Hand-over note: 2U rack enclosure for two backup drives

The customer runs small server rooms and backs up to cartridges. They want a box for a 19 inch rack that houses, powers and cools two half-height 5.25 inch cartridge drives, removable disk or tape. We expect 2,000 a year.

**Drives (bought):** body 146 x 41.3 mm, up to 205 long, up to 1.7 kg and 30 W each, on 5 and 12 V. Side threads are M3, 10 mm above the base, 47.4 and 126.6 mm behind the bezel. A drive must come out of the box by hand while the other stays in.

**Rack:** EIA-310, 2U. Front 482.6 mm wide and 88.1 high at most, screws 465.1 apart, everything behind the posts under 450 wide and at most 500 deep without plugs. Their shelf rails carry the whole floor. A 2 mm catch on each rail hooks a stud with a 5 mm neck and 9 mm head, 279 mm behind the post face and 20.5 above the shelf.

**Handling:** 13 kg at most with the heaviest drives. It must take a 200 N pull on one side of the front, a 100 N lean on its closed parts, and a 50 N tug on any rear lead.

**Room:** dry, up to 35 °C. Outgoing air may be 15 K warmer than the room, also after any one cooling device fails.

**Connections:** C14 mains inlet, 100 to 240 V; two SFF-8088 data ports; an RJ45 status port; space for three more port sets later. Earth pin to touchable metal 0.1 ohm at most. Emissions to EN 55032 class A. A sleeve brushing the front must not switch it off.

**Cost:** 280 dollars ex works without drives.

**Our means:** an enclosure maker's usual shop, with machining, welding, cutting, pressing, folding and assembly. Outside firms do castings, extrusions, mouldings, plating, painting, electronics and harnesses.

---

**What the rack and the drives leave**

The front is fixed at 482.6 x 88 mm. I make the body 440 wide, so a 4.5 mm rail stud on each side brings it to 449, under the 450 opening. The shelf rails carry the floor, so it can be thin sheet. The harder loads are the handle pull, the lean on the front and the tug on a lead.

Two drives need 60 W. One fan at full speed adds 11 W, and at 85 per cent supply efficiency the box gives off about 71 / 0.85 = 84 W, so I size for 85. At a 15 K rise in a 35 °C room that needs 85 / (1.15 x 1005 x 15) = 4.9 l/s, with one cooling device dead.

**Side by side, not stacked**

Two drives could be stacked in one bay, with the supply beside them in a shorter box. On one tray they would come out together, which the brief forbids. On two trays they need 2 x (41.3 + 1) = 84.6 mm of the 86 between floor and top strip. The 1.4 mm left must hold a runner, play and gaskets, which is too little.

So there are two bays, each 150 wide, with a 47 mm column between them for the power button and lamps. Each drive sits in the upper half, where its plug is in reach under the cover. The price is an empty lower half in each bay, closed by a moulded blank with a steel shield behind it.

**A drive that comes out by hand**

Screwing drives straight to the bay walls would hide the screws inside the box. Instead each drive is screwed to its own tray on the bench, resting on four pressed bridges while its screws go in. The tray slides in with 0.6 mm of play a side until its rear flange meets a cross wall, 215 mm behind the front. A captive M4 thumbscrew holds it there.

With that screw undone, a plain tray would slide off the floor's front edge with nothing to stop it, and 2.4 kg with the heaviest drive could fall on someone. So a tongue is cut in each tray's floor and set down 1.2 mm on the brake. When the tray is 75 mm out, with the drive still under the top strip, the tongue springs into a window in the pan and stops it. A finger from under the box's front lifts the tongue while the other hand takes the drive. On a table, the front must stand 100 mm out over the edge, or the finger can't reach the window. On the way in it gives by itself. Pressed flat on the pan, the 55 mm tongue sees 1.5 x 210,000 x 1 x 1.2 / 55² = 125 MPa. DX51D has no guaranteed yield point, so the sheet order must ask for one above that.

The cover has one captive screw. It slides back 8 mm on four pins in L slots, then lifts. Three front tongues wedge under the frame's top strip, so the front edge needs no screws.

**One welded box of thin sheet**

Aluminium would be lighter, but 13 kg doesn't demand it. The cost aim decides for galvanised steel, which spot-welds and needs no paint. Nearly all the sheet is 1 mm. Pan, four bay walls, cross wall and rear panel are welded into one box, and 16 half-shear pegs on the pan place the pieces without a jig.

The ears are 2 mm. A 200 N pull acts 11.6 mm outside the middle of the ear's flange: 2,320 N mm. Over the full 84 mm height the section modulus is 84 x 2² / 6 = 56 mm³, so 41 MPa, or 83 if only half the height works. In 1 mm sheet it would be 165 to 330 MPa, around yield. Each handle has two M3 screws: 100 N / 5 mm² = 20 MPa.

A lean on a blank goes through the shield, two M3 screws and the tray into the cross wall: 50 N / 5 mm² = 10 MPa in each screw.

**Air past a dead fan**

One 80 mm fan fits the height and would be quiet, but its failure stops the air. I use two 40 x 28 mm fans, 790 Pa each, at 60 per cent speed. Either goes to full speed if the other stops. Each draws through a duct with a flap that falls shut, because otherwise the running fan would pull hot air back through the stopped one.

Air enters round the drives' flaps, crosses the drives, passes over the supply under a hood, and leaves through two grilles. Drives, supply and fans in line make the box 435 mm deep. I estimate 7 l/s in all on one fan, 5.2 of it through the front.

**Mains, earth and noise**

The supply is bought: 150 W against 60 W for drives and 22 W for both fans at full speed. Its mains terminals lie under the hood, which needs a tool to remove. The inlet's earth has its own floor stud, the supply's a second one, and serrated nuts bond the hood.

Conductive foam closes the seams. Between tray and bay wall, 1 mm foam sits in a 0.6 mm gap. Above the drive, 2.5 mm foam sits in 1.7 mm.

A control board runs on standby power. Its firmware, which isn't in the model yet, is to act on the button only after one second, so that a brush does nothing.

**Rear ports that can change**

Fixed cut-outs would be cheaper today, but new ports would mean a new panel. The rear has six equal slots. The data and status ports use two, and covers close four. Each plate hooks in at one end, and a sloping comb inside pulls the other end tight, three plates at a time. Socket flanges 18 mm high lie behind 13 mm slots, so a tug on a lead goes into the panel.

**What 2,000 a year pays for**

- Sheet with pressed forms or many holes goes to the turret punch, the rest to the laser. All but the port plates are folded on the brake, so holes and forms stay clear of the bends, or cut right across them as the bezel hooks' openings do.
- Slot covers run at 8,000 a year and justify a progressive die: an estimated 0.45 dollars against 0.84 by laser, still to be confirmed.
- Bezels, blanks, ducts, flaps and button are moulded in flame-retardant PC-ABS. Three small bezels avoid a 483 mm tool.
- The front frame is powder coated black because its edge shows over the bays. Its contact faces are masked.
- Rail studs are turned and riveted. Handles are bent flat bar.
- Drives, supply, fans, sockets, switch, gaskets and fasteners are bought.

**Building from the floor up**

1. Press studs, nuts and standoffs into the sheet; rivet the rail studs.
2. Weld walls, rear panel and ears to the pan; stick in the side gaskets.
3. Fit inlet, fans with ducts, port plates and combs.
4. Fit earth leads, supply, control board and hood.
5. Screw on the front frame with its switch board; add button, bezels and handles.
6. Build the trays on the bench, slide them in, plug in the drives and close the cover.

**Check against the brief**

- Front 482.6 x 88, screws 465.1 apart: met as drawn. The 88.1 limit leaves 0.1 mm for folds and bezels, which the drawings must hold.
- Width behind the posts: met, 449 over the studs.
- Depth behind the posts: met, 444 of the 500 allowed, to the cover screw's knob.
- Rail catch: met, with a 5 mm neck, 9 mm head and 2.3 mm groove for the 2 mm catch, 285 - 6 = 279 mm behind the post face and 20.5 up. Slotted rails won't do.
- Drives to 205 long on their four threads: met, the body ends at 7 + 205 = 212 mm and the tray at 215.
- Drive out by hand, the other staying in: met. The box must first be unplugged and taken out of the rack, so that its cover can lift off; nothing is hot-swapped. Each tray stops 75 mm out until a finger lifts its tongue; past that it needs a hand beneath, or a drive can fall on someone. This hazard stays open: the buyer must be asked whether a warning on the tray is enough. The tongue is to be tested with the heaviest drive.
- Mass: met, about 9.5 kg with 0.65 kg docks, so 9.5 + 2 x 1.05 = 11.6 with the heaviest drives.
- 200 N pull: the ear and the handle's screws hold by calculation; the spot welds are to be tested. The pan's 1 mm wall takes over the moment where the ear's flange ends; its stress isn't shown and must be worked out before release. The handle's 24 mm opening takes a finger or two at most.
- 100 N lean: the shield's screws hold by calculation; mouldings, tray and cross wall are to be tested.
- 50 N tug: to be tested; estimated 0.13 mm of give at the inlet.
- 15 K with one fan out: to be tested. Leaks of about 980 mm² compete with 860 mm² through the drives. Changing a fan means taking off the hood. In a 35 °C room the supply and fans may sit in 50 °C air; their ratings must be checked for it.
- Inlet and ports: met, with a C14 inlet, a 100-240 V supply, two SFF-8088 ports, one RJ45 and four spare slots for the three asked.
- Earth 0.1 ohm and class A emissions: to be tested.
- Brushing the front: to be tested with the control firmware.
- 280 dollars: not costed; a priced parts list is due first. Unpainted galvanised sheet, peg location, small moulds and the slot-cover die serve it.

Two further trade-offs: large sheets have their edges brushed by hand, and the front sags an estimated 0.3 mm under 50 N.

design.py (build123d, millimetres) builds the pieces and their assembly, and ends with product, the parts list, where each made piece names the folder of its shop programs. Its other words: bodies: what moves as one, the first standing still; joins: how the copies of a body hold; joints: a tree, each at 0 in the pose drawn; after: joints that move first; holds_by: the pair that keeps a setting, or hand, or load; lifts_off: kept on by its weight, or free to be pulled out; stops: copies that meet at the end of a range; followers: pushed along until they touch; cables: drawn only; order: each copy with the way it comes from, and how far; show: about six seconds of the product at work; comes_out: pulls right out; hosted: borne by the machine named in part_of; part_of: the larger machine; carries: the load of its use; yearly: how many are made in a year; spec: the ratings, loads, sizes and flows of such a product; tools: tool points with their payload. Part 1 of 2:

FILE: design.py
"""2U rack enclosure for two half-height cartridge backup drives."""
import math

from build123d import *


# Sheet steel; a bend's inside radius is one thickness
T, EAR_T = 1, 2
MID = T / 2
SCREW_D, CLEAR_D, FLAT_HEAD = 3, 3.4, 4.6  # M3, its hole and its small countersunk head
SUNK_D, FLOAT_D, HANDLE_HEAD = 3.2, 4, 6.72  # hole under a small head; hole that takes up bends and welds; ISO 10642 head
CLINCH_M3, CLINCH_M4, EARTH_D = 4.2, 5.4, 4  # holes for the clinch parts
KNURL = 0.08  # how much a knurled shank is larger than its hole
PEG_D, PEG_H, PEG_HOLE, PEG_X, PEG_YS = 3, 0.5, 3.2, 150, (40, 195)  # half-shears that place the welded pieces
GASKET_W, GASKET_Y, THIN, THICK = 6, 18, 1, 2.5  # conductive foam strips, squeezed 30 to 40 per cent

# Case; y = 0 is the face of the bezels
PANEL_W, H = 482.6, 88  # EIA-310, 19 inch, 2U
BODY_W, DEPTH = 440, 435
SIDE_X, REAR_Y, ROOF_Z = BODY_W / 2, DEPTH - T, H - T
WALL_H, FLOOR_Y, SILL_Y = 86.4, 9, 2  # the walls' height and front edge; the floor's edge under the bays
EAR_Y, EAR_X, EAR_H, EAR_R = 6, 239.4, 84, 4.5  # the steel ears' back, tip, height and corners
EAR_END, EAR_SCREW = 50, (28, 79)  # their flanges on the side walls
LEG_Y, STRIP_END, STRIP_Y = EAR_Y - EAR_T, 70, 76  # the front frame's face; its rear edge at the cover's tongues, and between them
TONGUE_XS, SHOULDER = ((-217, -187.5), (-9.5, 9.5), (187.5, 217)), 22  # the cover's tongues; half the width that shows of the middle one
RAMP, LEDGE_END, TONGUE_TIP, FRAME_PLAY = 5.5, 86, 63.5, 0.3  # ledges and tongues fall one thickness in RAMP
RACK_X, RACK_Z = 465.1 / 2, 21.8  # EIA-310: middle hole of the lower unit
FLANGE = 13  # of the inner walls
RELIEF = 1.5
FOOT, HEM = 20, 5  # weld flange of cross wall and rear panel; the hems' leg
STUD_Y, STUD_Z = 285, 20.5  # rail studs: the box lies on the rack's shelf rails, whose catches stop it by these
STUD_HEAD, STUD_NECK, STUD_SHANK, STUD_OUT, STUD_RIM, STUD_TAIL = 9, 5, 4, 4.5, 1.2, 6
LIP_H, LIP_GAP, COVER_SLIDE = 10, 0.4, 8
PIN_YS, PIN_D, PIN_LIFT, PIN_SLOT = (161, 329), 2.5, 0.1, 3.3
PIN_Z = 82.5
COVER_SCREW_Z, COVER_TAB = 77, 16

# Front
BAY_X, BAY_W = 98.5, 150
BAY_IN, BAY_OUT = BAY_X - BAY_W / 2, BAY_X + BAY_W / 2
BEZEL_R = 6
WALL, DRAFT, ROOT_R, RIB, RIB_YS = 1.6, 1, 0.4, 1, (-11, 22)  # inside the mouldings
HOOK_X, WINDOW_W, WINDOW_Y, WINDOW_L = 196, 18, 21, 5  # windows that the snap hooks catch in
HOOK_PLAY, HOOK_SPRING, BARB, SKIRT = 0.1, 0.4, 1, 1.2  # a seated hook stays bent by HOOK_SPRING
HANDLE_Z, HANDLE_PITCH, HANDLE_OUT = 66, 29, 26
HANDLE_W, HANDLE_T, HANDLE_R = 8, 5, 2
HANDLE_TAP, HANDLE_DRILL = 7, 9
HANDLE_LEG = HANDLE_OUT + LEG_Y - (HANDLE_PITCH + HANDLE_T) / 2
BUTTON_Z, BUTTON_D = 20.5, 12
BUTTON_FLANGE, BUTTON_BACK, SWITCH_HOLE = 15, WALL + 1.1, 9.5
SWITCH_H, SWITCH_TRAVEL, PRELOAD = 5, 1.3, 0.4  # the switch holds the button out, and ends its stroke
BUTTON_STROKE = SWITCH_TRAVEL - PRELOAD
LAMP_ZS, LAMP_D, LAMP_LEADS = (38, 46), 3, 2.54
RACK_FERRULE, RACK_SHANK, RACK_FLARE, SERVICE_SHANK = 13, 6.8, 8.2, 6.4  # of the captive screws

# Drives and trays
DRIVE_W, DRIVE_H, DRIVE_L, DRIVE_Z = 146, 41.3, 165, 44  # SFF-8551, 5.25 inch half height; the tray takes bodies to 206 long
DRIVE_HOLE_YS, DRIVE_HOLE_Z = (47.4, 126.6), 10  # SFF-8551 side holes
FACE_W, FACE_H, FACE_D = 148, 42, 7  # drive bezel
MOUTH_W, MOUTH_H, MOUTH_Z, MOUTH_KEY = 93, 25.5, 67.8, (11, 3)
EJECT_X, EJECT_Z, EJECT_SIZE = 36, 50.5, (11.5, 4.5)
BLANK_H, BLANK_Z, RECESS, RECESS_D = 40.5, 2 * T + DRIVE_H / 2, (127, 21), 4
STAKE_D, STAKE_HEAD, STAKES, SHIELD_LIP, SHIELD_END, COLLAR_H = 2.5, 4, (50, 14), 22, 62, 1.1  # the blank's studs and its steel shield
DRIVE_PLAY, REST_SIZE, REST_YS = 0.25, (16, 4, 2.5), (75, 150)  # beside the drive; the bridges that it lies on
TRAY_W, TRAY_END, TRAY_PLAY, TRAY_SCREW_Z = DRIVE_W + 2 * (DRIVE_PLAY + T), 215, 0.6, 20
LATCH_W, LATCH_L, LATCH_Y, LATCH_OUT = 16, 55, 30, 75  # the tray's out-stop: its tongue, the front edge of the pan's window, the travel to it
CROSS_H, CROSS_GAP = 38, 140  # the cross wall's openings behind the drives

# Rear
FAN_X, FAN_S, FAN_T, FAN_P = 63, 40, 28, 32  # 40 mm fan, holes 32 apart
FAN_Z, INLET_Z = 23.5, 18
DUCT_W, DUCT_L, DUCT_CORNER, DUCT_DRAFT, BOSS_D, BOSS_H, PILOT_D = 36, 32, 9.5, 0.5, 6, 9, 2.3
DAMPER_T, DAMPER_PIN, DAMPER_BORE, DAMPER_UP, DAMPER_SILL = 1, 1.6, 2, 8, 2.6  # the backflow flap, hinged above its middle
VENT_AF, VENT_PITCH, VENT_COLUMNS = 5, 6.4, (4, 5, 6, 5, 6, 5, 4)
INLET_NOSE, INLET_SCREWS = (32, 23, 4), 40  # IEC 60320 C14 flange
SLOT_XS, SLOT_Z, SLOT_PITCH = (198.5, -114.5), 37.8, 22.2  # the flanged ends; the middle slot
PLATE_L, PLATE_H, TONGUE_W, TONGUE_LAP, TONGUE_PLAY, SLOT_H = 84, 16, 12.6, 2, 0.1, 13
RETAINER_OFF, RETAINER_TAP, RETAINER_X, RETAINER_TRAVEL = 8, 4, 7.5, 1.5
FINGER_W, FINGER_L, WEDGE = 8, 6, math.radians(15)
SOCKET_TAP = 8
DATA_X, DATA_SCREWS, DATA_MOUTH = -49.5, 51, (39, 9)  # on its plate
SERVICE_X, SERVICE_SCREWS, SERVICE_MOUTH = -40.5, 31, (14, 11.4)
SLIT_X, SLIT_Z, TIE_HOLE, CORNER_CUT = 186, 78, (-206.5, 19.5), (16, 3.5)

# Supply, boards and earth
SUPPLY_SIZE, SUPPLY_Y, SUPPLY_HOLES, DIMPLE_D, DIMPLE_H = (150, 82, 40), 305, (130, 60), 10, 3
HOOD_W, HOOD_H, HOOD_Y, HOOD_FOOT, HOOD_STUD_YS = 170, 56, 255, 16, (270, 400)
GROMMET_HOLE, FAN_LEAD_Y, PANEL_LEAD_Z, CLIP_ROOM = 16, 412, 20, 10  # the grommets pass the leads' plugs
EARTH_X, EARTH_YS = 28, (392, 376)  # one stud for the inlet, one for the supply
PCB_T, CONTROL_AT, CONTROL_SIZE, CONTROL_HOLES = 1.6, (155, 280, 6), (80, 60), (70, 50)
PANEL_BOARD_Y, PANEL_BOARD_Z, PANEL_BOARD_SIZE, PANEL_BOARD_HOLES = 8, 33.5, (18, 56), 48

# Seats: z points out of the work, toward the head of the screw
DOWN, FRONT, REAR = (180, 0, 0), (90, 0, 0), (-90, 0, 0)
SIDES = (-1, 1)
ON_Z = (Align.CENTER, Align.CENTER, Align.MIN)
UNDER_Z = (Align.CENTER, Align.CENTER, Align.MAX)


def seat(side, x, y, z):
    return Location((side * x, y, z), (0, side * 90, 0))


def sunk(seats, depth):
    return [place * Pos(0, 0, -depth) for place in seats]


GUIDE = TRAY_W / 2 + TRAY_PLAY
BAY_WALLS = [Location((bay * BAY_X + s * GUIDE, 0, H / 2), (0, 90 - s * 90, 0)) for bay in SIDES for s in SIDES]
WALL_SEATS = [Location((8, LEG_Y, s * 34), FRONT) for s in SIDES]
LEG_SEATS = [wall * place for wall in BAY_WALLS for place in WALL_SEATS]
EAR_SEATS = [seat(s, SIDE_X + EAR_T, *EAR_SCREW) for s in SIDES]
FRAME_NUTS = sunk(LEG_SEATS, 2 * T) + sunk(EAR_SEATS, EAR_T + 2 * T + FRAME_PLAY)
WALL_PEGS = [Pos(8, y, 0) for y in PEG_YS]
CROSS_PEGS, REAR_PEGS = ([Pos(s * PEG_X, y, T) for s in SIDES] for y in (TRAY_END + 12, DEPTH - 12))
EAR_PEGS = [seat(s, SIDE_X, PEG_YS[0], H / 2 + k * 24) for s in SIDES for k in SIDES]
PEGS = [Pos(*tuple((wall * peg).position)[:2], T) for wall in BAY_WALLS for peg in WALL_PEGS] + CROSS_PEGS + REAR_PEGS + EAR_PEGS
HEMS = ((STRIP_Y + 4, PIN_YS[0] - 9), (PIN_YS[0] + 17, TRAY_END - 4), (TRAY_END + FOOT, PIN_YS[1] - 9), (PIN_YS[1] + 17, DEPTH - FOOT - 2))
STUD_SEATS = [seat(s, SIDE_X, STUD_Y, STUD_Z) for s in SIDES]
PIN_SEATS = [seat(s, SIDE_X + LIP_GAP + T, y, PIN_Z) for s in SIDES for y in PIN_YS]
RACK_SEATS = [Location((s * RACK_X, LEG_Y, RACK_Z), FRONT) for s in SIDES]
HANDLE_SEATS = [Location((s * RACK_X, EAR_Y, HANDLE_Z + k * HANDLE_PITCH / 2), REAR) for s in SIDES for k in SIDES]
HANDLE_ENDS = [Location((s * HANDLE_PITCH / 2, 0, 0), DOWN) for s in SIDES]
COVER_SEAT = Location((0, DEPTH + T, COVER_SCREW_Z), REAR)
BAYS = [Pos(s * BAY_X, 0, 0) for s in SIDES]
TRAY_SEAT = Location((0, TRAY_END + T, TRAY_SCREW_Z), REAR)
DRIVE_SEATS = [seat(s, TRAY_W / 2, FACE_D + y, DRIVE_Z + DRIVE_HOLE_Z) for s in SIDES for y in DRIVE_HOLE_YS]
SHIELD_SEATS = [seat(s, TRAY_W / 2, FACE_D + DRIVE_HOLE_YS[0], 2 * T + DRIVE_HOLE_Z) for s in SIDES]  # as the drive's front pair
SHIELD_COLLARS = [place * Rot(*DOWN) for place in sunk(SHIELD_SEATS, 2 * T + DRIVE_PLAY)]
RESTS = [seat(s, TRAY_W / 2 - T, y, DRIVE_Z - REST_SIZE[1] / 2) * Rot(*DOWN) * Rot(0, 0, 90) for s in SIDES for y in REST_YS]
STAKE_PLACES = [(i * STAKES[0], j * STAKES[1] / 2) for i in SIDES for j in SIDES]
FANS = [Location((s * FAN_X, REAR_Y, FAN_Z), FRONT) for s in SIDES]
DUCTS = sunk(FANS, -FAN_T)
DAMPER_HINGE = Pos(0, DAMPER_UP, DUCT_L - DAMPER_SILL - DAMPER_T / 2)
FAN_SEATS = [Location((s * (FAN_X - k * FAN_P / 2), DEPTH, FAN_Z + k * FAN_P / 2), REAR) for s in SIDES for k in SIDES]
INLET_SEATS = [Location((s * INLET_SCREWS / 2, DEPTH, INLET_Z), REAR) for s in SIDES]
INLET_INSERTS = [Pos(s * INLET_SCREWS / 2, 0, -T) for s in SIDES]
SLOTS = [Pos(x, DEPTH, SLOT_Z + k * SLOT_PITCH) for x in SLOT_XS for k in (-1, 0, 1)]
SERVICE_SLOT, DATA_SLOT = SLOTS[4:]
DATA_SEATS = [Location((DATA_X + s * DATA_SCREWS / 2, T, 0), REAR) for s in SIDES]
SERVICE_SEATS = [Location((SERVICE_X + s * SERVICE_SCREWS / 2, T, 0), REAR) for s in SIDES]
RETAINERS = [Location((x, DEPTH - RETAINER_OFF, SLOT_Z), FRONT) for x in SLOT_XS]
RETAINER_HOLES = [Pos(RETAINER_X, s * SLOT_PITCH / 2, T) for s in SIDES]
RETAINER_SEATS = [place * hole for place in RETAINERS for hole in RETAINER_HOLES]
SUPPLY_SEATS = [Location((i * SUPPLY_HOLES[0] / 2, SUPPLY_Y + j * SUPPLY_HOLES[1] / 2, DIMPLE_H), DOWN) for i in SIDES for j in SIDES]
DIMPLES = [Pos(place.position.X, place.position.Y, T) for place in SUPPLY_SEATS]
HOOD_STUDS = [Pos(s * (HOOD_W + HOOD_FOOT) / 2, y, 0) for s in SIDES for y in HOOD_STUD_YS]
GROMMETS = [Location((0, TRAY_END + T, PANEL_LEAD_Z), REAR)] + [Pos(s * FAN_X, FAN_LEAD_Y, HOOD_H + MID) for s in SIDES]
CLIPS = [Location((0, 120, T), (0, 0, 90)), Pos(60, 245, T), Location((140, 350, T), (0, 0, 90)), Pos(0, 300, HOOD_H + MID), Pos(0, FAN_LEAD_Y, HOOD_H + MID)]
EARTH_STUDS = [Pos(EARTH_X, y, 0) for y in EARTH_YS]
CONTROL_SEATS = [Pos(*CONTROL_AT) * Pos(i * CONTROL_HOLES[0] / 2, j * CONTROL_HOLES[1] / 2, PCB_T) for i in SIDES for j in SIDES]
PANEL_BOARD_SEATS = [Location((0, PANEL_BOARD_Y + PCB_T, PANEL_BOARD_Z + s * PANEL_BOARD_HOLES / 2), REAR) for s in SIDES]
HOOK_XS = (-HOOK_X, 0, HOOK_X)


# ---- Features of sheet metal
def section(plane, *points, t=T):
    """A bent sheet's cross-section, from the corners of its middle line."""
    with BuildSketch(plane) as sketch:
        with BuildLine():
            FilletPolyline(*points, radius=t + t / 2)
        trace(line_width=t)
    return sketch.sketch


def holes(seats, d, depth=T):
    with Locations(*seats):
        Cylinder(d / 2, depth, align=UNDER_Z, mode=Mode.SUBTRACT)


def countersinks(seats):
    with Locations(*seats):
        CounterSinkHole(SUNK_D / 2, FLAT_HEAD / 2, depth=T, counter_sink_angle=90)


def cutouts(places, *size):
    with Locations(*places):
        Box(*size, mode=Mode.SUBTRACT)


def raised(places, form):
    """Presses a form up from the sheet: z = 0 is the face that it stands on."""
    with Locations(*places):
        add(form)
    with Locations(*sunk(places, T)):
        add(form, mode=Mode.SUBTRACT)


def hem(side, y):  # turned inward
    x, z = side * (SIDE_X - MID), WALL_H - 2 * T
    with BuildSketch(Plane.XZ.offset(-y)) as sketch:
        with BuildLine():
            Line((x, z - T), (x, z))
            ThreePointArc((x, z), (x - side * 1.5 * T, WALL_H - MID), (x - side * 3 * T, z))
            Line((x - side * 3 * T, z), (x - side * 3 * T, z - HEM))
        trace(line_width=T)
    return sketch.sketch


# ---- The case
def make_pan():
    x, top, end = SIDE_X - MID, PIN_Z + PIN_D / 2 + PIN_LIFT, COVER_SLIDE + PIN_D / 2
    with BuildPart() as pan:
        extrude(section(Plane.XZ.offset(-FLOOR_Y), (-x, WALL_H), (-x, MID), (x, MID), (x, WALL_H)), REAR_Y - FLOOR_Y, dir=(0, 1, 0))
        with BuildSketch():  # the floor runs on to the frame's legs, and under the bays as a sill
            with Locations((0, LEG_Y + T + FRAME_PLAY)):
                Rectangle(BODY_W - 8, FLOOR_Y, align=(Align.CENTER, Align.MIN))
            with Locations(*[(s * BAY_X, SILL_Y) for s in SIDES]):
                Rectangle(BAY_W - 1, FLOOR_Y, align=(Align.CENTER, Align.MIN))
        extrude(amount=T)
        for start, stop in HEMS:
            cutouts([(0, (start + stop) / 2, WALL_H)], BODY_W, stop - start + 2 * RELIEF, 5)
            for s in SIDES:
                extrude(hem(s, start), stop - start, dir=(0, 1, 0))
        with BuildSketch(Plane.YZ):  # L slots, whose ramps draw the cover's pins down
            with Locations(*[(y, top) for y in PIN_YS]):
                Polygon((-2, -PIN_SLOT), (end, -PIN_SLOT), (end, LIP_H), (end - 4, LIP_H), (end - 4, 0.8), (end - 7, 0), (-2, 0), align=None)
        extrude(amount=SIDE_X, both=True, mode=Mode.SUBTRACT)
        raised(DIMPLES, Cone(DIMPLE_D / 2 + DIMPLE_H, DIMPLE_D / 2, DIMPLE_H, align=ON_Z, mode=Mode.PRIVATE))  # they hide the supply's screw heads
        raised(PEGS, Cylinder(PEG_D / 2, PEG_H, align=ON_Z, mode=Mode.PRIVATE))
        cutouts([(x, WINDOW_Y + WINDOW_L / 2, 0) for x in HOOK_XS], WINDOW_W, WINDOW_L, 2 * T)
        cutouts([(s * BAY_X, LATCH_Y + LATCH_L / 2 + 4, 0) for s in SIDES], LATCH_W + 8, LATCH_L + 8, 2 * T)  # the trays' tongues drop in here, and a finger lifts them
        holes(SUPPLY_SEATS, CLEAR_D)
        holes(sunk(HOOD_STUDS + EARTH_STUDS, -T), EARTH_D)
        holes(sunk(CONTROL_SEATS, CONTROL_AT[2] + PCB_T - T), CLINCH_M3)
        holes(STUD_SEATS, STUD_SHANK + 0.1)
        holes(sunk(EAR_SEATS, EAR_T), FLOAT_D)
    return pan.part


def make_ear(side):  # behind its bezel
    x, y = side * (SIDE_X + EAR_T / 2), EAR_Y - EAR_T / 2
    with BuildPart() as ear:
        extrude(section(Plane.XY.offset(H / 2), (x, EAR_END), (x, y), (side * EAR_X, y), t=EAR_T), EAR_H / 2, both=True)
        fillet(ear.edges().filter_by(Axis.Y).group_by(Axis.X)[-1 if side > 0 else 0], EAR_R)
        holes(EAR_SEATS, FLOAT_D, EAR_T)
        holes(sunk(EAR_PEGS, -EAR_T), PEG_HOLE, EAR_T)
        with Locations(*[place * Rot(*DOWN) for place in sunk(RACK_SEATS, EAR_T)]):
            CounterSinkHole(RACK_SHANK / 2, RACK_FLARE / 2, depth=EAR_T, counter_sink_angle=90)
        with Locations(*HANDLE_SEATS):
            CounterSinkHole(CLEAR_D / 2, HANDLE_HEAD / 2, depth=EAR_T, counter_sink_angle=90)
    return ear.part


def make_rear_panel():
    x, y, low = SIDE_X - T - MID, DEPTH - MID, CORNER_CUT[1]
    with BuildPart() as panel:
        extrude(section(Plane.XY.offset(low), (-x, DEPTH - FLANGE), (-x, y), (x, y), (x, DEPTH - FLANGE)), WALL_H - 3 - low, dir=(0, 0, 1))
        extrude(section(Plane.YZ, (y, low), (y, WALL_H - MID), (DEPTH - FLANGE, WALL_H - MID)), SIDE_X - 4, both=True)
        extrude(section(Plane.YZ, (y, 2 * low), (y, T + MID), (DEPTH - FOOT, T + MID)), SIDE_X - CORNER_CUT[0], both=True)  # welded to the floor
        with BuildSketch(Plane.XZ.offset(-DEPTH)):
            for s in SIDES:  # honeycomb grilles
                for k, count in enumerate(VENT_COLUMNS):
                    with Locations((s * FAN_X + (k - 3) * VENT_PITCH * math.cos(math.radians(30)), FAN_Z)):
                        with GridLocations(0, VENT_PITCH, 1, count):
                            RegularPolygon(VENT_AF / 2, 6, major_radius=False)
            with Locations((0, INLET_Z)):
                RectangleRounded(INLET_NOSE[0] + 0.4, INLET_NOSE[1] + 0.4, INLET_NOSE[2])
            with Locations(*[(slot.position.X, slot.position.Z) for slot in SLOTS]):
                with Locations((0.2, 0)):  # slit for a plate's flange
                    Rectangle(2 * T + TONGUE_LAP + 0.6, PLATE_H + 0.4)
                with Locations((-PLATE_L, 0)):
                    Rectangle(PLATE_L - 6, SLOT_H, align=(Align.MIN, Align.CENTER))
            with Locations(*[(s * SLIT_X, SLIT_Z) for s in SIDES]):
                Rectangle(RELIEF, 8)
            with Locations(TIE_HOLE):
                Circle(2.5)
        extrude(amount=T, mode=Mode.SUBTRACT)
        holes(sunk(REAR_PEGS, -T), PEG_HOLE)
        holes(sunk([COVER_SEAT], T), CLINCH_M4)
        holes(sunk(RETAINER_SEATS, RETAINER_OFF), CLINCH_M3)
        countersinks(FAN_SEATS + INLET_SEATS)
    return panel.part


def make_bay_wall():
    z, front, rear = H / 2 - T - MID, EAR_Y - MID, TRAY_END - MID
    with BuildPart() as wall:
        extrude(section(Plane.XZ.offset(-FLOOR_Y), (FLANGE, -z), (MID, -z), (MID, z), (FLANGE, z)), TRAY_END - 3 - FLOOR_Y, dir=(0, 1, 0))
        extrude(section(Plane.XY, (FLANGE, rear), (MID, rear), (MID, front), (FLANGE, front)), z - 2.5, both=True)
        holes(sunk(WALL_SEATS, T), CLINCH_M3)
        holes(sunk(WALL_PEGS, -H / 2), PEG_HOLE, H)
    return wall.part


def make_cross_wall():  # it ties the bay walls to the side walls, and lets air pass only behind the drives
    x, y, low = SIDE_X - T - MID, TRAY_END + MID, 4
    with BuildPart() as wall:
        extrude(section(Plane.XY.offset(low), (-x, y + FLANGE), (-x, y), (x, y), (x, y + FLANGE)), WALL_H - low, dir=(0, 0, 1))
        extrude(section(Plane.YZ, (y, 2 * low), (y, T + MID), (TRAY_END + FOOT, T + MID)), SIDE_X - 5, both=True)
        for s in SIDES:
            cutouts([(s * BAY_X, y, CROSS_H - 2.5 + H / 2)], CROSS_GAP, T, H)
            extrude(section(Plane.YZ.offset(s * BAY_X), (y, CROSS_H - 4), (y, CROSS_H), (y + 7, CROSS_H)), CROSS_GAP / 2 - RELIEF, both=True)
        holes([bay * TRAY_SEAT for bay in BAYS], SERVICE_SHANK)
        holes(sunk(CROSS_PEGS, -T), PEG_HOLE)
        holes(GROMMETS[:1], GROMMET_HOLE)
    return wall.part

def make_front_frame():
    x, y, z, step = SIDE_X - T - FRAME_PLAY - MID, LEG_Y + MID, H - MID, STRIP_Y - RAMP
    with BuildPart() as frame:
        extrude(section(Plane.XZ.offset(-FLOOR_Y), (-x, H - 15), (-x, z), (x, z), (x, H - 15)), STRIP_END - FLOOR_Y, dir=(0, 1, 0))
        extrude(section(Plane.YZ, (FLOOR_Y, z), (y, z), (y, MID)), SIDE_X - 4.5, both=True)
        with Locations((0, y, MID)):
            Box(BODY_W, T, H - 3 - MID, align=ON_Z)
        cutouts([(s * BAY_X, 0, H / 2) for s in SIDES], BAY_W, 2 * (EAR_Y + T), H)
        for s in SIDES:  # the strip runs on over each bay, and steps down behind it as a ledge for the cover
            strip = section(Plane.YZ.offset(s * BAY_X), (0.3, z), (step, z), (STRIP_Y, z - T), (LEDGE_END, z - T))
            extrude(strip, BAY_W / 2 - RELIEF, both=True)
            with Locations((s * (BAY_OUT + FLANGE / 2), STRIP_END, z)):
                Box(FLANGE - 1, 2 * (STRIP_Y - 0.7 - STRIP_END), T)
        cutouts([(x, 0, z) for x in HOOK_XS for z in (-1, H)], WINDOW_W, 2 * (EAR_Y + T), 10)  # the hooks pass here
        cutouts([(x, WINDOW_Y + WINDOW_L / 2, H) for x in HOOK_XS], WINDOW_W, WINDOW_L, 2 * T)
        holes(sunk(PANEL_BOARD_SEATS, PANEL_BOARD_Y + PCB_T - LEG_Y - T), CLINCH_M3)
        holes([Location((0, LEG_Y, BUTTON_Z), FRONT)], SWITCH_HOLE)
        holes([Location((0, LEG_Y, z), FRONT) for z in LAMP_ZS], 5)
        holes(LEG_SEATS, FLOAT_D)
        holes(sunk(EAR_SEATS, EAR_T + T + FRAME_PLAY), CLINCH_M3)
    return frame.part


def make_cover():
    x, z, end, root = SIDE_X + LIP_GAP + MID, H - MID, DEPTH - 2, STRIP_END + RAMP
    with BuildPart() as cover:
        extrude(section(Plane.XZ.offset(-end), (-x, H - LIP_H), (-x, z), (x, z), (x, H - LIP_H)), end - STRIP_Y, dir=(0, -1, 0))
        fillet(cover.edges().filter_by(Axis.X).group_by(Axis.Z)[0], 2)
        extrude(section(Plane.YZ, (end, z), (DEPTH + MID, z), (DEPTH + MID, COVER_SCREW_Z - 7)), COVER_TAB / 2, both=True)
        with Locations((0, STRIP_Y, z)):
            Box(2 * SHOULDER, 2 * (STRIP_Y - STRIP_END - 0.7), T)
        cutouts([(0, STRIP_Y - RAMP, z)], 2 * (TONGUE_XS[1][1] + RELIEF), 2 * RAMP, T)
        for left, right in TONGUE_XS:  # they wedge under the strip, and draw the front edge down on its ledges
            tongue = section(Plane.YZ.offset(left), (STRIP_Y + 2, z), (root, z), (TONGUE_TIP, z - (root - TONGUE_TIP) * T / RAMP))
            extrude(tongue, right - left, dir=(1, 0, 0))
        holes(PIN_SEATS, PIN_D)
        holes([COVER_SEAT], SERVICE_SHANK)
    return cover.part


def make_tray():
    x, z, top = TRAY_W / 2 - MID, T + MID, DRIVE_Z + DRIVE_H
    with BuildPart() as bridge:
        with BuildSketch(Plane.XZ):
            Trapezoid(REST_SIZE[0], REST_SIZE[2], 45, align=(Align.CENTER, Align.MIN))
        extrude(amount=REST_SIZE[1] / 2, both=True)
    with BuildPart() as tray:
        extrude(section(Plane.XZ.offset(-FACE_D), (-x, top), (-x, z), (x, z), (x, top)), TRAY_END - 3 - FACE_D, dir=(0, 1, 0))
        extrude(section(Plane.YZ, (FACE_D, z), (TRAY_END - MID, z), (TRAY_END - MID, CROSS_H - 4)), x - 2.5, both=True)
        with BuildSketch(Plane.YZ):
            Polygon((TRAY_END, top), (TRAY_END - 50, top), (TRAY_END, top - 50), align=None)  # a lead-in, and room for fingers at the plug
        extrude(amount=TRAY_W, both=True, mode=Mode.SUBTRACT)
        raised(RESTS, bridge.part)
        with BuildSketch():  # a slit round the out-stop's tongue; set down 1.2, it is drawn as the pan presses it flat
            with Locations((0, LATCH_Y + LATCH_OUT - RELIEF)):
                Rectangle(LATCH_W + 2 * RELIEF, LATCH_L + RELIEF, align=(Align.CENTER, Align.MIN))
            with Locations((0, LATCH_Y + LATCH_OUT)):
                Rectangle(LATCH_W, LATCH_L, align=(Align.CENTER, Align.MIN), mode=Mode.SUBTRACT)
        extrude(amount=3 * T, mode=Mode.SUBTRACT)
        holes(sunk([TRAY_SEAT], T), CLINCH_M4)
        countersinks(DRIVE_SEATS + SHIELD_SEATS)
    return tray.part


def make_shield():  # a drive's outline and front holes, so that a blank fits either level of the tray
    x, y, low, top = DRIVE_W / 2 - MID, FACE_D + MID, 2 * T + MID, 2 * T + DRIVE_H - MID
    with BuildPart() as shield:
        extrude(section(Plane.XY.offset(BLANK_Z), (-x, SHIELD_END), (-x, y), (x, y), (x, SHIELD_END)), DRIVE_H / 2 - 3, both=True)
        extrude(section(Plane.YZ, (SHIELD_LIP, low), (y, low), (y, top), (SHIELD_LIP, top)), x - 2.5, both=True)
        with Locations(*SHIELD_COLLARS):
            Cylinder((SCREW_D + T) / 2, COLLAR_H, align=ON_Z)
        holes(sunk(SHIELD_COLLARS, -COLLAR_H), SCREW_D, COLLAR_H + T)
        holes([Location((u, FACE_D, BLANK_Z + v), FRONT) for u, v in STAKE_PLACES], STAKE_D + 0.25)
    return shield.part


def make_hood():
    x, z, foot = HOOD_W / 2 - MID, T + MID, HOOD_W / 2 + HOOD_FOOT
    with BuildPart() as hood:
        extrude(section(Plane.XZ.offset(-HOOD_Y), (-foot, z), (-x, z), (-x, HOOD_H), (x, HOOD_H), (x, z), (foot, z)), REAR_Y - 0.3 - HOOD_Y, dir=(0, 1, 0))
        cutouts([(0, DEPTH, 0)], 2 * foot, 2 * FOOT + 4, 8)  # the feet end before the rear panel's flange
        holes(sunk(HOOD_STUDS, -2 * T), EARTH_D + 1)
        holes(GROMMETS[1:], GROMMET_HOLE)
    return hood.part


def make_slot_cover(middle=0, mouth=None, seats=()):
    """The flange is at x = 0; the tongue steps in and hooks behind the rear panel."""
    step, tip, depth = -PLATE_L + 3.5, -PLATE_L - TONGUE_LAP, 2 * T + TONGUE_PLAY
    finger = RETAINER_OFF + T - RETAINER_TRAVEL * math.tan(WEDGE)  # its far face, at the middle of the retainer's travel
    with BuildPart() as plate:
        extrude(section(Plane.XY, (-MID, -RETAINER_OFF - 4), (-MID, MID), (step, MID), (step - depth, MID - depth), (tip, MID - depth)), PLATE_H / 2, both=True)
        with BuildSketch(Plane.XZ):
            Polygon((step + 4.5, PLATE_H / 2), (tip, PLATE_H / 2), (tip, TONGUE_W / 2), (step + 1.5, TONGUE_W / 2), align=None)
            mirror(about=Plane.XZ)
            if mouth:
                with Locations((middle, 0)):
                    RectangleRounded(*mouth, 0.5)
        extrude(amount=3 * T, both=True, mode=Mode.SUBTRACT)
        cutouts([(0, 1.3 - finger, 0)], 2 * T, 2.6, FINGER_W + 0.8)
        if seats:
            holes(seats, CLEAR_D)
    return plate.part


def make_data_plate():
    return make_slot_cover(DATA_X, DATA_MOUTH, DATA_SEATS)


def make_service_plate():
    return make_slot_cover(SERVICE_X, SERVICE_MOUTH, SERVICE_SEATS)


def make_retainer():  # pushed along its slots until the sloping fingers have drawn the plates tight, then screwed down
    root = RETAINER_TRAVEL
    with BuildPart() as comb:
        with Locations((root + 0.7, 0, 0)):
            Box(2 * (RETAINER_X - root - 0.7), 2 * SLOT_PITCH + PLATE_H, T, align=(Align.MIN, Align.CENTER, Align.MIN))
        for k in (-1, 0, 1):
            finger = section(Plane.XZ.offset(k * SLOT_PITCH), (RETAINER_X, MID), (root, MID), (root - FINGER_L, MID - FINGER_L * math.tan(WEDGE)))
            extrude(finger, FINGER_W / 2, both=True)
        with BuildSketch(*RETAINER_HOLES):
            RectangleRounded(CLEAR_D + 2 * RETAINER_TRAVEL, CLEAR_D, 1.2)
        extrude(amount=-T, mode=Mode.SUBTRACT)
    return comb.part


def make_rail_stud(riveted=True):
    head, neck, shank = STUD_HEAD / 2, STUD_NECK / 2, STUD_SHANK / 2
    with BuildPart() as stud:
        with BuildSketch(Plane.XZ):
            Polygon((0, -T), (shank, -T), (shank, 0), (head, 0), (head, 1), (neck, 1), (neck, STUD_OUT - STUD_RIM),
                    (head, STUD_OUT - STUD_RIM), (head, STUD_OUT), (0, STUD_OUT), align=None)
        revolve(axis=Axis.Z)
        with Locations((0, 0, -T)):  # the tail
            Cylinder(*((STUD_TAIL / 2, 1) if riveted else (shank, (STUD_TAIL / STUD_SHANK) ** 2)), align=UNDER_Z)
    return stud.part


def make_handle():
    x, straight = HANDLE_PITCH / 2, HANDLE_LEG
    with BuildPart() as handle:
        with BuildLine(Plane.XZ):
            Line((-x, 0), (-x, straight))
            ThreePointArc((-x, straight), (0, straight + x), (x, straight))
            Line((x, straight), (x, 0))
        with BuildSketch(Plane((-x, 0, 0))):
            RectangleRounded(HANDLE_T, HANDLE_W, HANDLE_R)
        sweep()
        holes(HANDLE_ENDS, SCREW_D - 0.5, HANDLE_DRILL)
        holes(HANDLE_ENDS, SCREW_D, HANDLE_TAP)
    return handle.part


# ---- Mouldings: the face lies on z = 0, the rest behind it
BEZEL_HOOK = H / 2 - T - HOOK_PLAY  # the hooks' outer faces
CATCH = WINDOW_Y - HOOK_PLAY - HOOK_SPRING + BARB  # the top of the barb


def hook():  # its catch slopes at 45 degrees on the window's edge, and draws the bezel onto the frame
    tip = WINDOW_Y + WINDOW_L - 0.4
    with BuildPart() as arm:
        with BuildSketch(Plane.YZ):
            Polygon((0, -1.2), (-WALL, -1.2), (-1.1, -tip), (-0.1, -tip), (BARB, -CATCH - 0.6), (BARB, -CATCH), (0, BARB - CATCH), align=None)
        extrude(amount=WINDOW_W / 2, both=True)
        with BuildSketch():
            Rectangle(WINDOW_W - 0.4, 10)
        extrude(amount=-tip, taper=DRAFT, mode=Mode.INTERSECT)
    return arm.part


def bezel_shell(outline, hook_x):
    """A drafted shell that stands on the frame's leg, with two ribs and two hooks."""
    with BuildPart() as shell:
        extrude(outline, LEG_Y, dir=(0, 0, -1))
        draft(shell.faces().filter_by(Plane.XY, reverse=True), Plane.XY.offset(-LEG_Y), DRAFT)
        fillet(shell.edges().group_by(Axis.Z)[-1], 0.6)
        with BuildPart(mode=Mode.SUBTRACT) as pockets:
            with BuildSketch(Plane.XY.offset(-LEG_Y)):
                add(outline)
                offset(amount=-WALL, kind=Kind.INTERSECTION)
            extrude(amount=LEG_Y - WALL)
            draft(pockets.faces().filter_by(Plane.XY, reverse=True), Plane.XY.offset(-LEG_Y), DRAFT)
            cutouts([(hook_x, y, 0) for y in RIB_YS], BAY_W, RIB, 2 * LEG_Y)
            fillet(pockets.edges().group_by(Axis.Z)[-1], ROOT_R)
        with Locations((hook_x, BEZEL_HOOK), Location((hook_x, -BEZEL_HOOK, 0), (0, 0, 180))):
            add(hook())
    return shell.part


def make_ear_bezel(side):
    with BuildSketch() as outline:
        with Locations((side * (BAY_OUT + PANEL_W / 2) / 2, 0)):
            Rectangle(PANEL_W / 2 - BAY_OUT, H)
        fillet(outline.vertices().group_by(Axis.X)[-1 if side > 0 else 0], BEZEL_R)
    with BuildPart() as bezel:
        add(bezel_shell(outline.sketch, side * HOOK_X))
        with BuildSketch(Plane.XY.offset(-LEG_Y)):  # a skirt round the steel ear
            add(outline.sketch)
            add(offset(outline.sketch, -SKIRT, kind=Kind.INTERSECTION, mode=Mode.PRIVATE), mode=Mode.SUBTRACT)
            Rectangle(BODY_W + 4, H, mode=Mode.SUBTRACT)
        extrude(amount=LEG_Y - EAR_Y + 0.2)
        with BuildSketch():
            with Locations((side * RACK_X, RACK_Z - H / 2)):
                Circle(RACK_FERRULE / 2 + 0.4)
            with Locations(*[(side * RACK_X, HANDLE_Z - H / 2 + k * HANDLE_PITCH / 2) for k in SIDES]):
                RectangleRounded(HANDLE_W + 0.8, HANDLE_T + 0.8, HANDLE_R + 0.4)
        extrude(amount=-WALL, mode=Mode.SUBTRACT)
    return bezel.part


def make_centre_bezel():
    with BuildSketch() as outline:
        Rectangle(2 * BAY_IN, H)
    with BuildPart() as bezel:
        add(bezel_shell(outline.sketch, 0))
        with Locations((0, BUTTON_Z - H / 2)):
            CounterSinkHole(BUTTON_D / 2 + 0.25, BUTTON_D / 2 + 1, depth=WALL, counter_sink_angle=90)
        holes([Pos(0, z - H / 2) for z in LAMP_ZS], LAMP_D + 0.6, WALL)
    return bezel.part


def make_blank(staked=True):
    with BuildPart() as recess:
        with BuildSketch():
            Rectangle(FACE_W - 2, BLANK_H - 2)
        with BuildSketch(Plane.XY.offset(-RECESS_D)):
            Rectangle(*RECESS)
        loft()
    with BuildPart() as hollow:
        with BuildSketch(Plane.XY.offset(-FACE_D)):
            Rectangle(FACE_W - 2 * WALL, BLANK_H - 2 * WALL)
            with GridLocations(STAKES[0], 0, 3, 1):  # ribs that bear on the shield
                Rectangle(RIB, BLANK_H, mode=Mode.SUBTRACT)
        extrude(amount=FACE_D - WALL, taper=DRAFT)
        add(Pos(0, 0, -WALL) * recess.part, mode=Mode.SUBTRACT)
    with BuildPart() as blank:
        with BuildSketch(Plane.XY.offset(-FACE_D)):
            Rectangle(FACE_W, BLANK_H)
        extrude(amount=FACE_D, taper=DRAFT)
        add([recess.part, hollow.part], mode=Mode.SUBTRACT)
        with Locations(*[(x, y, -FACE_D - T) for x, y in STAKE_PLACES]):  # heat-staked studs
            Cylinder(STAKE_D / 2, FACE_D + T - RECESS_D - WALL, align=ON_Z)
            Cylinder(*((STAKE_HEAD / 2, 1) if staked else (STAKE_D / 2, (STAKE_HEAD / STAKE_D) ** 2)), align=UNDER_Z)
    return blank.part


def make_button():
    r, flange, back, tip = BUTTON_D / 2, BUTTON_FLANGE / 2, -BUTTON_BACK, SWITCH_H - PRELOAD - PANEL_BOARD_Y
    with BuildPart() as button:
        with BuildSketch(Plane.XZ):
            with BuildLine():
                Polyline((r - 1.2, 0.6), (r - 0.6, 0.6), (r - 0.05, 0), (r, -WALL), (flange - 0.05, -WALL), (flange, back), (r - 1.1, back),
                         (r - 1.2, -1.4), (1.05, -1.4), (1, tip), (0, tip), (0, 0.2))
                TangentArc((0, 0.2), (r - 1.2, 0.6), tangent=(1, 0))  # dished for the finger
            make_face()
        revolve(axis=Axis.Z)
    return button.part


def duct_outline(inset):
    with BuildSketch() as outline:
        Rectangle(DUCT_W, FAN_S)
        chamfer(outline.vertices(), DUCT_CORNER)
        if inset:
            offset(amount=-inset, kind=Kind.INTERSECTION)
    return outline.sketch


def make_duct():  # before the fan's intake: it takes the fan's screws and carries the backflow flap
    with BuildPart() as bore:
        extrude(duct_outline(WALL), DUCT_L, taper=DUCT_DRAFT)
        with Locations((0, WALL + 2 - FAN_S / 2, DUCT_L)):  # the sill that the shut flap lies against
            Box(DUCT_W, FAN_S, DAMPER_SILL, align=(Align.CENTER, Align.MAX, Align.MAX), mode=Mode.SUBTRACT)
    with BuildPart() as duct:
        with BuildSketch():
            RectangleRounded(FAN_S, FAN_S, 3)
        extrude(amount=WALL)
        extrude(duct_outline(0), DUCT_L, taper=DUCT_DRAFT)
        with GridLocations(FAN_P, FAN_P, 2, 2):
            Cone(BOSS_D / 2 + 0.1, BOSS_D / 2, BOSS_H, align=ON_Z)
            Cone(PILOT_D / 2 + 0.08, PILOT_D / 2, BOSS_H - WALL, align=ON_Z, mode=Mode.SUBTRACT)
        add(bore.part, mode=Mode.SUBTRACT)
        with Locations(DAMPER_HINGE):
            Cylinder(DAMPER_BORE / 2, FAN_S, rotation=(0, 90, 0), mode=Mode.SUBTRACT)
    return duct.part


def make_damper():  # bowed to spring its pins into the duct; the fan's draught opens it, its weight and any backflow shut it
    with BuildPart() as damper:
        extrude(Pos(0, -DAMPER_UP) * duct_outline(WALL + 0.6), DAMPER_T / 2, both=True)
        Cylinder(DAMPER_PIN / 2, DUCT_W - 0.6, rotation=(0, 90, 0))
    return damper.part


# ---- Boards
def make_control_board():
    with BuildPart() as board:
        with BuildSketch():
            Rectangle(*CONTROL_SIZE)
            with GridLocations(*CONTROL_HOLES, 2, 2):
                Circle(1.6, mode=Mode.SUBTRACT)
        extrude(amount=PCB_T)
    return board.part


def make_switch_board():
    with BuildPart() as board:
        with BuildSketch():
            Rectangle(*PANEL_BOARD_SIZE)
            with GridLocations(0, PANEL_BOARD_HOLES, 1, 2):
                Circle(1.6, mode=Mode.SUBTRACT)
            with Locations(*[(0, z - PANEL_BOARD_Z) for z in LAMP_ZS]):
                with GridLocations(LAMP_LEADS, 0, 2, 1):
                    Circle(0.45, mode=Mode.SUBTRACT)
        extrude(amount=PCB_T)
    return board.part


# ---- Bought units
FLAP_Y, FLAP_Z = FACE_D + 3.2, MOUTH_Z + MOUTH_H / 2 + 1  # its hinge; the drive draws its air round the shut flap


def make_drive():
    with BuildPart() as drive:
        with Locations((0, FACE_D + DRIVE_L / 2, DRIVE_Z)):
            Box(DRIVE_W, DRIVE_L, DRIVE_H, align=ON_Z)
        cutouts([(0, FACE_D + 60, MOUTH_Z)], MOUTH_W + 6, 120, MOUTH_H + 7)  # the cartridge's room
        cutouts([(x, FACE_D + DRIVE_L - 40, MOUTH_Z + 4) for x in range(-42, 43, 14)], 10, 80, 20)  # air ways
        cutouts([(0, FACE_D + DRIVE_L, DRIVE_Z + 7)], 42, 12, 5)  # SFF-8482 socket
        holes(sunk(DRIVE_SEATS, T + DRIVE_PLAY), SCREW_D, 5)
    return drive.part


def make_drive_bezel():
    x, z = MOUTH_W / 2, MOUTH_H / 2
    with BuildPart() as bezel:
        with BuildSketch(Plane.XZ):
            with Locations((0, DRIVE_Z + FACE_H / 2)):
                Rectangle(FACE_W, FACE_H)
            with Locations((0, MOUTH_Z)):  # one corner is keyed to the cartridge
                Polygon((-x, -z), (x, -z), (x, z), (MOUTH_KEY[0] - x, z), (-x, z - MOUTH_KEY[1]), align=None, mode=Mode.SUBTRACT)
        extrude(amount=-FACE_D)
        with BuildSketch(Plane.XZ):
            with Locations((EJECT_X, EJECT_Z)):
                SlotOverall(EJECT_SIZE[0] + 0.4, EJECT_SIZE[1] + 0.4)
        extrude(amount=-4, mode=Mode.SUBTRACT)
    return bezel.part


def make_drive_flap():
    with BuildPart() as flap:
        with Locations((0, FLAP_Y - 0.45, FLAP_Z)):
            Box(MOUTH_W + 2, 1.5, MOUTH_H + 1.5, align=UNDER_Z)
        with Locations((0, FLAP_Y, FLAP_Z)):
            Cylinder(1.1, MOUTH_W + 5.8, rotation=(0, 90, 0))
    return flap.part

def make_eject_button():
    with BuildPart() as button:
        with BuildSketch(Plane.XZ.offset(0.8)):
            with Locations((EJECT_X, EJECT_Z)):
                SlotOverall(*EJECT_SIZE)
        extrude(amount=-4.2)
        fillet(button.edges().group_by(Axis.Y)[0], 0.5)
    return button.part


def make_drive_plug():  # SFF-8482
    with BuildPart() as plug:
        Box(41.9, 6, 4.9, align=(Align.CENTER, Align.MAX, Align.CENTER))
        Box(46, 14, 9, align=(Align.CENTER, Align.MIN, Align.CENTER))
    return plug.part

def make_supply():
    w, d, h = SUPPLY_SIZE
    with BuildPart() as supply:
        Box(w, d, h, align=ON_Z)
        cutouts([(x, 0, h - 11) for x in range(-66, 67, 12)], 9, d, 18)  # air ways
        with Locations((-25, d / 2 + 5, 4)):  # shrouded mains terminals
            Box(30, 10, 12, align=ON_Z)
        with GridLocations(*SUPPLY_HOLES, 2, 2):
            Hole(SCREW_D / 2, 5)
    return supply.part


def make_inlet():  # IEC 60320 C14, flange with threaded inserts behind the panel
    with BuildPart() as inlet:
        with BuildSketch(Plane.XY.offset(3)):
            RectangleRounded(*INLET_NOSE)
        extrude(amount=-20)
        with BuildSketch(Plane.XY.offset(-T)):
            SlotOverall(INLET_SCREWS + 9, INLET_NOSE[1] + 2)
        extrude(amount=-4)
        with BuildSketch(Plane.XY.offset(3)):
            Polygon((-12.15, -8.15), (12.15, -8.15), (12.15, 3.3), (7.3, 8.15), (-7.3, 8.15), (-12.15, 3.3), align=None)
        extrude(amount=-18, mode=Mode.SUBTRACT)
        for x, y, length in ((-7, -2, 12), (7, -2, 12), (0, 2, 15)):  # the earth pin makes first
            with Locations((x, y, -15)):
                Box(2, 4, length, align=ON_Z)
                Box(0.8, 4.8, 10, align=UNDER_Z)
        holes(INLET_INSERTS, SCREW_D, 4)
    return inlet.part


def socket_flange(middle, screws):
    """It laps the rear panel from inside, so that a pull on the cable goes into the panel."""
    for y, height in ((0, SLOT_H - 1), (-T, PLATE_H + 2)):
        with Locations((middle, y, 0)):
            Box(screws + 7, SOCKET_TAP + y, height, align=(Align.CENTER, Align.MAX, Align.CENTER))


def make_data_socket():  # two SFF-8088 ports
    with BuildPart() as socket:
        socket_flange(DATA_X, DATA_SCREWS)
        with Locations((DATA_X, 0, 0)):
            Box(DATA_MOUTH[0] + 3, 42, SLOT_H - 1, align=(Align.CENTER, Align.MAX, Align.CENTER))
        cutouts([(DATA_X + s * 10, 0, 0) for s in SIDES], 18, 60, 7.5)
        holes(sunk(DATA_SEATS, T), SCREW_D, SOCKET_TAP)
    return socket.part


def make_service_socket():  # RJ45 jack
    with BuildPart() as socket:
        socket_flange(SERVICE_X, SERVICE_SCREWS)
        with Locations((SERVICE_X, 0, 0)):
            Box(16, 28, SLOT_H - 0.4, align=(Align.CENTER, Align.MAX, Align.CENTER))
        for width, height, z in ((11.9, 6.8, 1.8), (6.3, 1.4, -2.3), (4.06, 2.4, -4)):  # the plug's body and its latch
            cutouts([(SERVICE_X, -5.6, z)], width, 11.2, height)
        cutouts([(SERVICE_X, -6.8, -4)], 6.3, 8.8, 2.4)  # behind the catch
        holes(sunk(SERVICE_SEATS, T), SCREW_D, SOCKET_TAP)
    return socket.part


def make_edge_trim():
    x, hood = HOOD_W / 2 - MID, make_hood()
    run = offset(section(Plane.XZ.offset(0.8 - HOOD_Y), (-x, 10), (-x, HOOD_H), (x, HOOD_H), (x, 10)), 0.8, kind=Kind.INTERSECTION)
    with BuildPart() as trim:
        extrude(run, 5, dir=(0, 1, 0))
        add(hood, mode=Mode.SUBTRACT)
    return trim.part


def make_gasket(length, thickness):  # stuck down at z = 0
    with BuildPart() as gasket:
        with BuildSketch(Plane.YZ):
            Polygon((-GASKET_W / 2, 0), (GASKET_W / 2, 0), (GASKET_W / 4, thickness), (-GASKET_W / 4, thickness), align=None)
        extrude(amount=length / 2, both=True)
    return gasket.part


def make_clip():  # the leads run along x
    with BuildPart() as clip:
        Box(16, 16, 1.5, align=ON_Z)
        Box(5, CLIP_ROOM + 2.4, CLIP_ROOM + 2.7, align=ON_Z)
        cutouts([(0, 0, 1.5 + CLIP_ROOM / 2)], 5, CLIP_ROOM, CLIP_ROOM)
        cutouts([(0, 0, CLIP_ROOM + 2)], 5, 0.8, 3)
    return clip.part


FAN_BORE, FAN_HUB, FAN_FLANGE = 37.4, 20, 3.5


def make_fan_frame():
    with BuildPart() as frame:
        with BuildSketch(Plane.XY, Plane.XY.offset(FAN_T - FAN_FLANGE)):
            RectangleRounded(FAN_S, FAN_S, 3)
        extrude(amount=FAN_FLANGE)
        Cylinder(FAN_S / 2 - 0.4, FAN_T, align=ON_Z)
        with GridLocations(FAN_P, FAN_P, 2, 2):  # closed corners bear the screws' pull
            Cylinder(3.4, FAN_T, align=ON_Z)
            Cylinder(CLEAR_D / 2, FAN_T, align=ON_Z, mode=Mode.SUBTRACT)
        Cylinder(FAN_BORE / 2, FAN_T, align=ON_Z, mode=Mode.SUBTRACT)
        Cylinder(FAN_HUB / 2, 2.5, align=ON_Z)
        with PolarLocations(14, 3, -90):
            Box(10, 2, 2.5, align=ON_Z)
    return frame.part


def make_fan_rotor():
    with BuildPart() as rotor:
        with PolarLocations(14, 5):
            Box(10, 22, 1, rotation=(55, 0, 0))
        Cylinder(FAN_BORE / 2 - 0.6, FAN_T, mode=Mode.INTERSECT)
        Cylinder(FAN_HUB / 2, FAN_T - 5.4)
    return rotor.part


def make_ferrule(thread, shank, d, height, flare=0):
    with BuildPart() as ferrule:
        Cylinder(d / 2, height, align=ON_Z)
        chamfer(ferrule.edges().sort_by(Axis.Z)[-1], 0.8)
        Cylinder(shank / 2, EAR_T if flare else T, align=UNDER_Z)
        if flare:
            with Locations((0, 0, -EAR_T)):
                Cone(flare / 2, shank / 2, (flare - shank) / 2, align=ON_Z)
        Hole(thread / 2 + 0.15)
    return ferrule.part


def cross_recess(z, size):
    with Locations(Pos(0, 0, z), Location((0, 0, z), (0, 0, 90))):
        Box(size, size / 4, size / 2.5, align=UNDER_Z, mode=Mode.SUBTRACT)


def make_thumbscrew(thread, length, d, height):
    with BuildPart() as screw:
        with BuildSketch():
            Circle(d / 2)
            with PolarLocations(d / 2 + 0.2, 16):
                Circle(0.5, mode=Mode.SUBTRACT)
        extrude(amount=height - 1)
        with Locations((0, 0, height - 1)):
            Cone(d / 2 - 0.4, d / 2 - 1.2, 1, align=ON_Z)
        Cylinder(thread / 2, length, align=UNDER_Z)
        cross_recess(height, 5)
    return screw.part


def make_flat_screw(length, head=FLAT_HEAD):
    with BuildPart() as screw:
        Cone(SCREW_D / 2, head / 2, (head - SCREW_D) / 2, align=UNDER_Z)
        Cylinder(SCREW_D / 2, length, align=UNDER_Z)
        cross_recess(0, 2.4)
    return screw.part


def make_pan_screw(length, head=5.6, height=2.4):
    with BuildPart() as screw:
        Cylinder(head / 2, height, align=ON_Z)
        fillet(screw.edges().sort_by(Axis.Z)[-1], 1.2)
        Cylinder(SCREW_D / 2, length, align=UNDER_Z)
        cross_recess(height, 3)
    return screw.part


def make_nut(thread, flats, height, flange=0):
    with BuildPart() as nut:
        with BuildSketch():
            RegularPolygon(flats / 2, 6, major_radius=False)
        extrude(amount=height)
        if flange:
            Cylinder(flange / 2, 1, align=ON_Z)
        Hole(thread / 2)
    return nut.part


def make_round(*steps, bore=0, blind=0):
    """A small turned standard part, from its steps: diameter, from, to."""
    with BuildPart() as part:
        for d, z0, z1 in steps:
            with Locations((0, 0, z0)):
                Cylinder(d / 2, z1 - z0, align=ON_Z)
        if bore:
            holes([Pos(0, 0, z1)], bore, z1 - steps[0][1] - blind)
    return part.part


def make_earth_lug():
    with BuildPart() as lug:
        with BuildSketch():
            Circle(4)
            Rectangle(8, 2.8, align=(Align.MIN, Align.CENTER))
            Circle(2.15, mode=Mode.SUBTRACT)
        extrude(amount=0.75)
        with Locations((12, 0, 1.65)):
            Cylinder(2.15, 10, rotation=(0, 90, 0))
    return lug.part


def make_lamp():
    with BuildPart() as lamp:
        Cylinder(LAMP_D / 2, 5.2, align=ON_Z)
        fillet(lamp.edges().sort_by(Axis.Z)[-1], 1.4)
        Cylinder(1.9, 1, align=ON_Z)
        with GridLocations(LAMP_LEADS, 0, 2, 1):
            Box(0.5, 0.5, 4, align=UNDER_Z)
    return lamp.part


def make_switch():
    with BuildPart() as switch:
        Box(6, 6, 3.5, align=ON_Z)
        holes([Pos(0, 0, 3.5)], 3.7, 1.2)
    return switch.part


FACE = Plane.XZ.location  # turns a moulding toward the aisle
RACK_KNOB, SERVICE_KNOB = 9, 5  # heights of the ferrules
COVER_AND_TRAY_SEATS = [COVER_SEAT] + [bay * TRAY_SEAT for bay in BAYS]
SWITCH_SEAT = Location((0, PANEL_BOARD_Y, BUTTON_Z), FRONT)
PLUG_AT = (0, FACE_D + DRIVE_L, DRIVE_Z + 7)
FAN_SCREW_L, SEAL_X, SEAL_YS = 35, SIDE_X - 3.6, (HEMS[0][0], HEMS[-1][1])  # the cover's gaskets lie on the hems

if __name__ == "__main__":
    bay_wall, tray, blank, slot_cover, retainer = make_bay_wall(), make_tray(), make_blank(), make_slot_cover(), make_retainer()
    rail_stud, handle, lamp = make_rail_stud(), make_handle(), make_lamp()
    drive, drive_bezel, flap, eject, plug = make_drive(), make_drive_bezel(), make_drive_flap(), make_eject_button(), make_drive_plug()
    fan, rotor, duct, damper, shield = make_fan_frame(), make_fan_rotor(), make_duct(), make_damper(), make_shield()
    side_gasket, top_gasket, shield_gasket = make_gasket(H - 4, THIN), make_gasket(TRAY_W - 1, THICK), make_gasket(DRIVE_W - 6, THIN)
    cover_gasket, clip = make_gasket(SEAL_YS[1] - SEAL_YS[0], THIN), make_clip()
    grommet = make_round((GROMMET_HOLE + 4, -T - 2, -T), (GROMMET_HOLE, -T, 0), (GROMMET_HOLE + 4, 0, 2), bore=GROMMET_HOLE - 4)
    short_screw, long_screw, handle_screw = make_flat_screw(5), make_flat_screw(FAN_SCREW_L), make_flat_screw(6, HANDLE_HEAD)
    pan_screw, socket_screw, retainer_screw = make_pan_screw(5), make_pan_screw(8), make_pan_screw(4)
    frame_screw, ear_screw, hood_nut = make_pan_screw(5, 5.7, 1.65), make_pan_screw(6, 5.7, 1.65), make_nut(4, 7, 4.6, 10)
    rack_ferrule, rack_screw = make_ferrule(5, RACK_SHANK, RACK_FERRULE, RACK_KNOB, RACK_FLARE), make_thumbscrew(5, RACK_KNOB + 10, 10.5, 7)
    ferrule, thumbscrew = make_ferrule(4, SERVICE_SHANK + KNURL, 9, SERVICE_KNOB), make_thumbscrew(4, SERVICE_KNOB + 5, 13, 9)
    clinch_nut, frame_nut = make_round((CLINCH_M4, -0.9, 0), (7.9, 0, 2), bore=4), make_round((CLINCH_M3, -0.9, 0), (6.3, 0, 1.5), bore=3)
    cover_pin = make_round((PIN_D + KNURL, -6, 0), (4.5, 0, 0.6))
    stud = make_round((EARTH_D, 0, 10))
    earth_washer, earth_lug, earth_nut = make_round((8, 0, 1), bore=4.3), make_earth_lug(), make_nut(4, 7, 3.2)
    standoff, short_standoff = make_round((CLINCH_M3, 0, 6), bore=3), make_round((CLINCH_M3, 0, 4), bore=3)
    blind_standoff = make_round((CLINCH_M3 + KNURL, 0, RETAINER_OFF), bore=3, blind=RETAINER_OFF - RETAINER_TAP)
    assembly = Compound(children=[
        Location() * make_pan(),  # Pan-1
        Location() * make_ear(-1),  # Left ear-1
        Location() * make_ear(1),  # Right ear-1
        Location() * make_rear_panel(),  # Rear panel-1
        *[place * bay_wall for place in BAY_WALLS],  # Bay wall
        Location() * make_cross_wall(),  # Cross wall-1
        Location() * make_front_frame(),  # Front frame-1
        Location() * make_cover(),  # Cover-1
        Location() * make_hood(),  # Supply hood-1
        Location() * make_edge_trim(),  # Edge trim-1
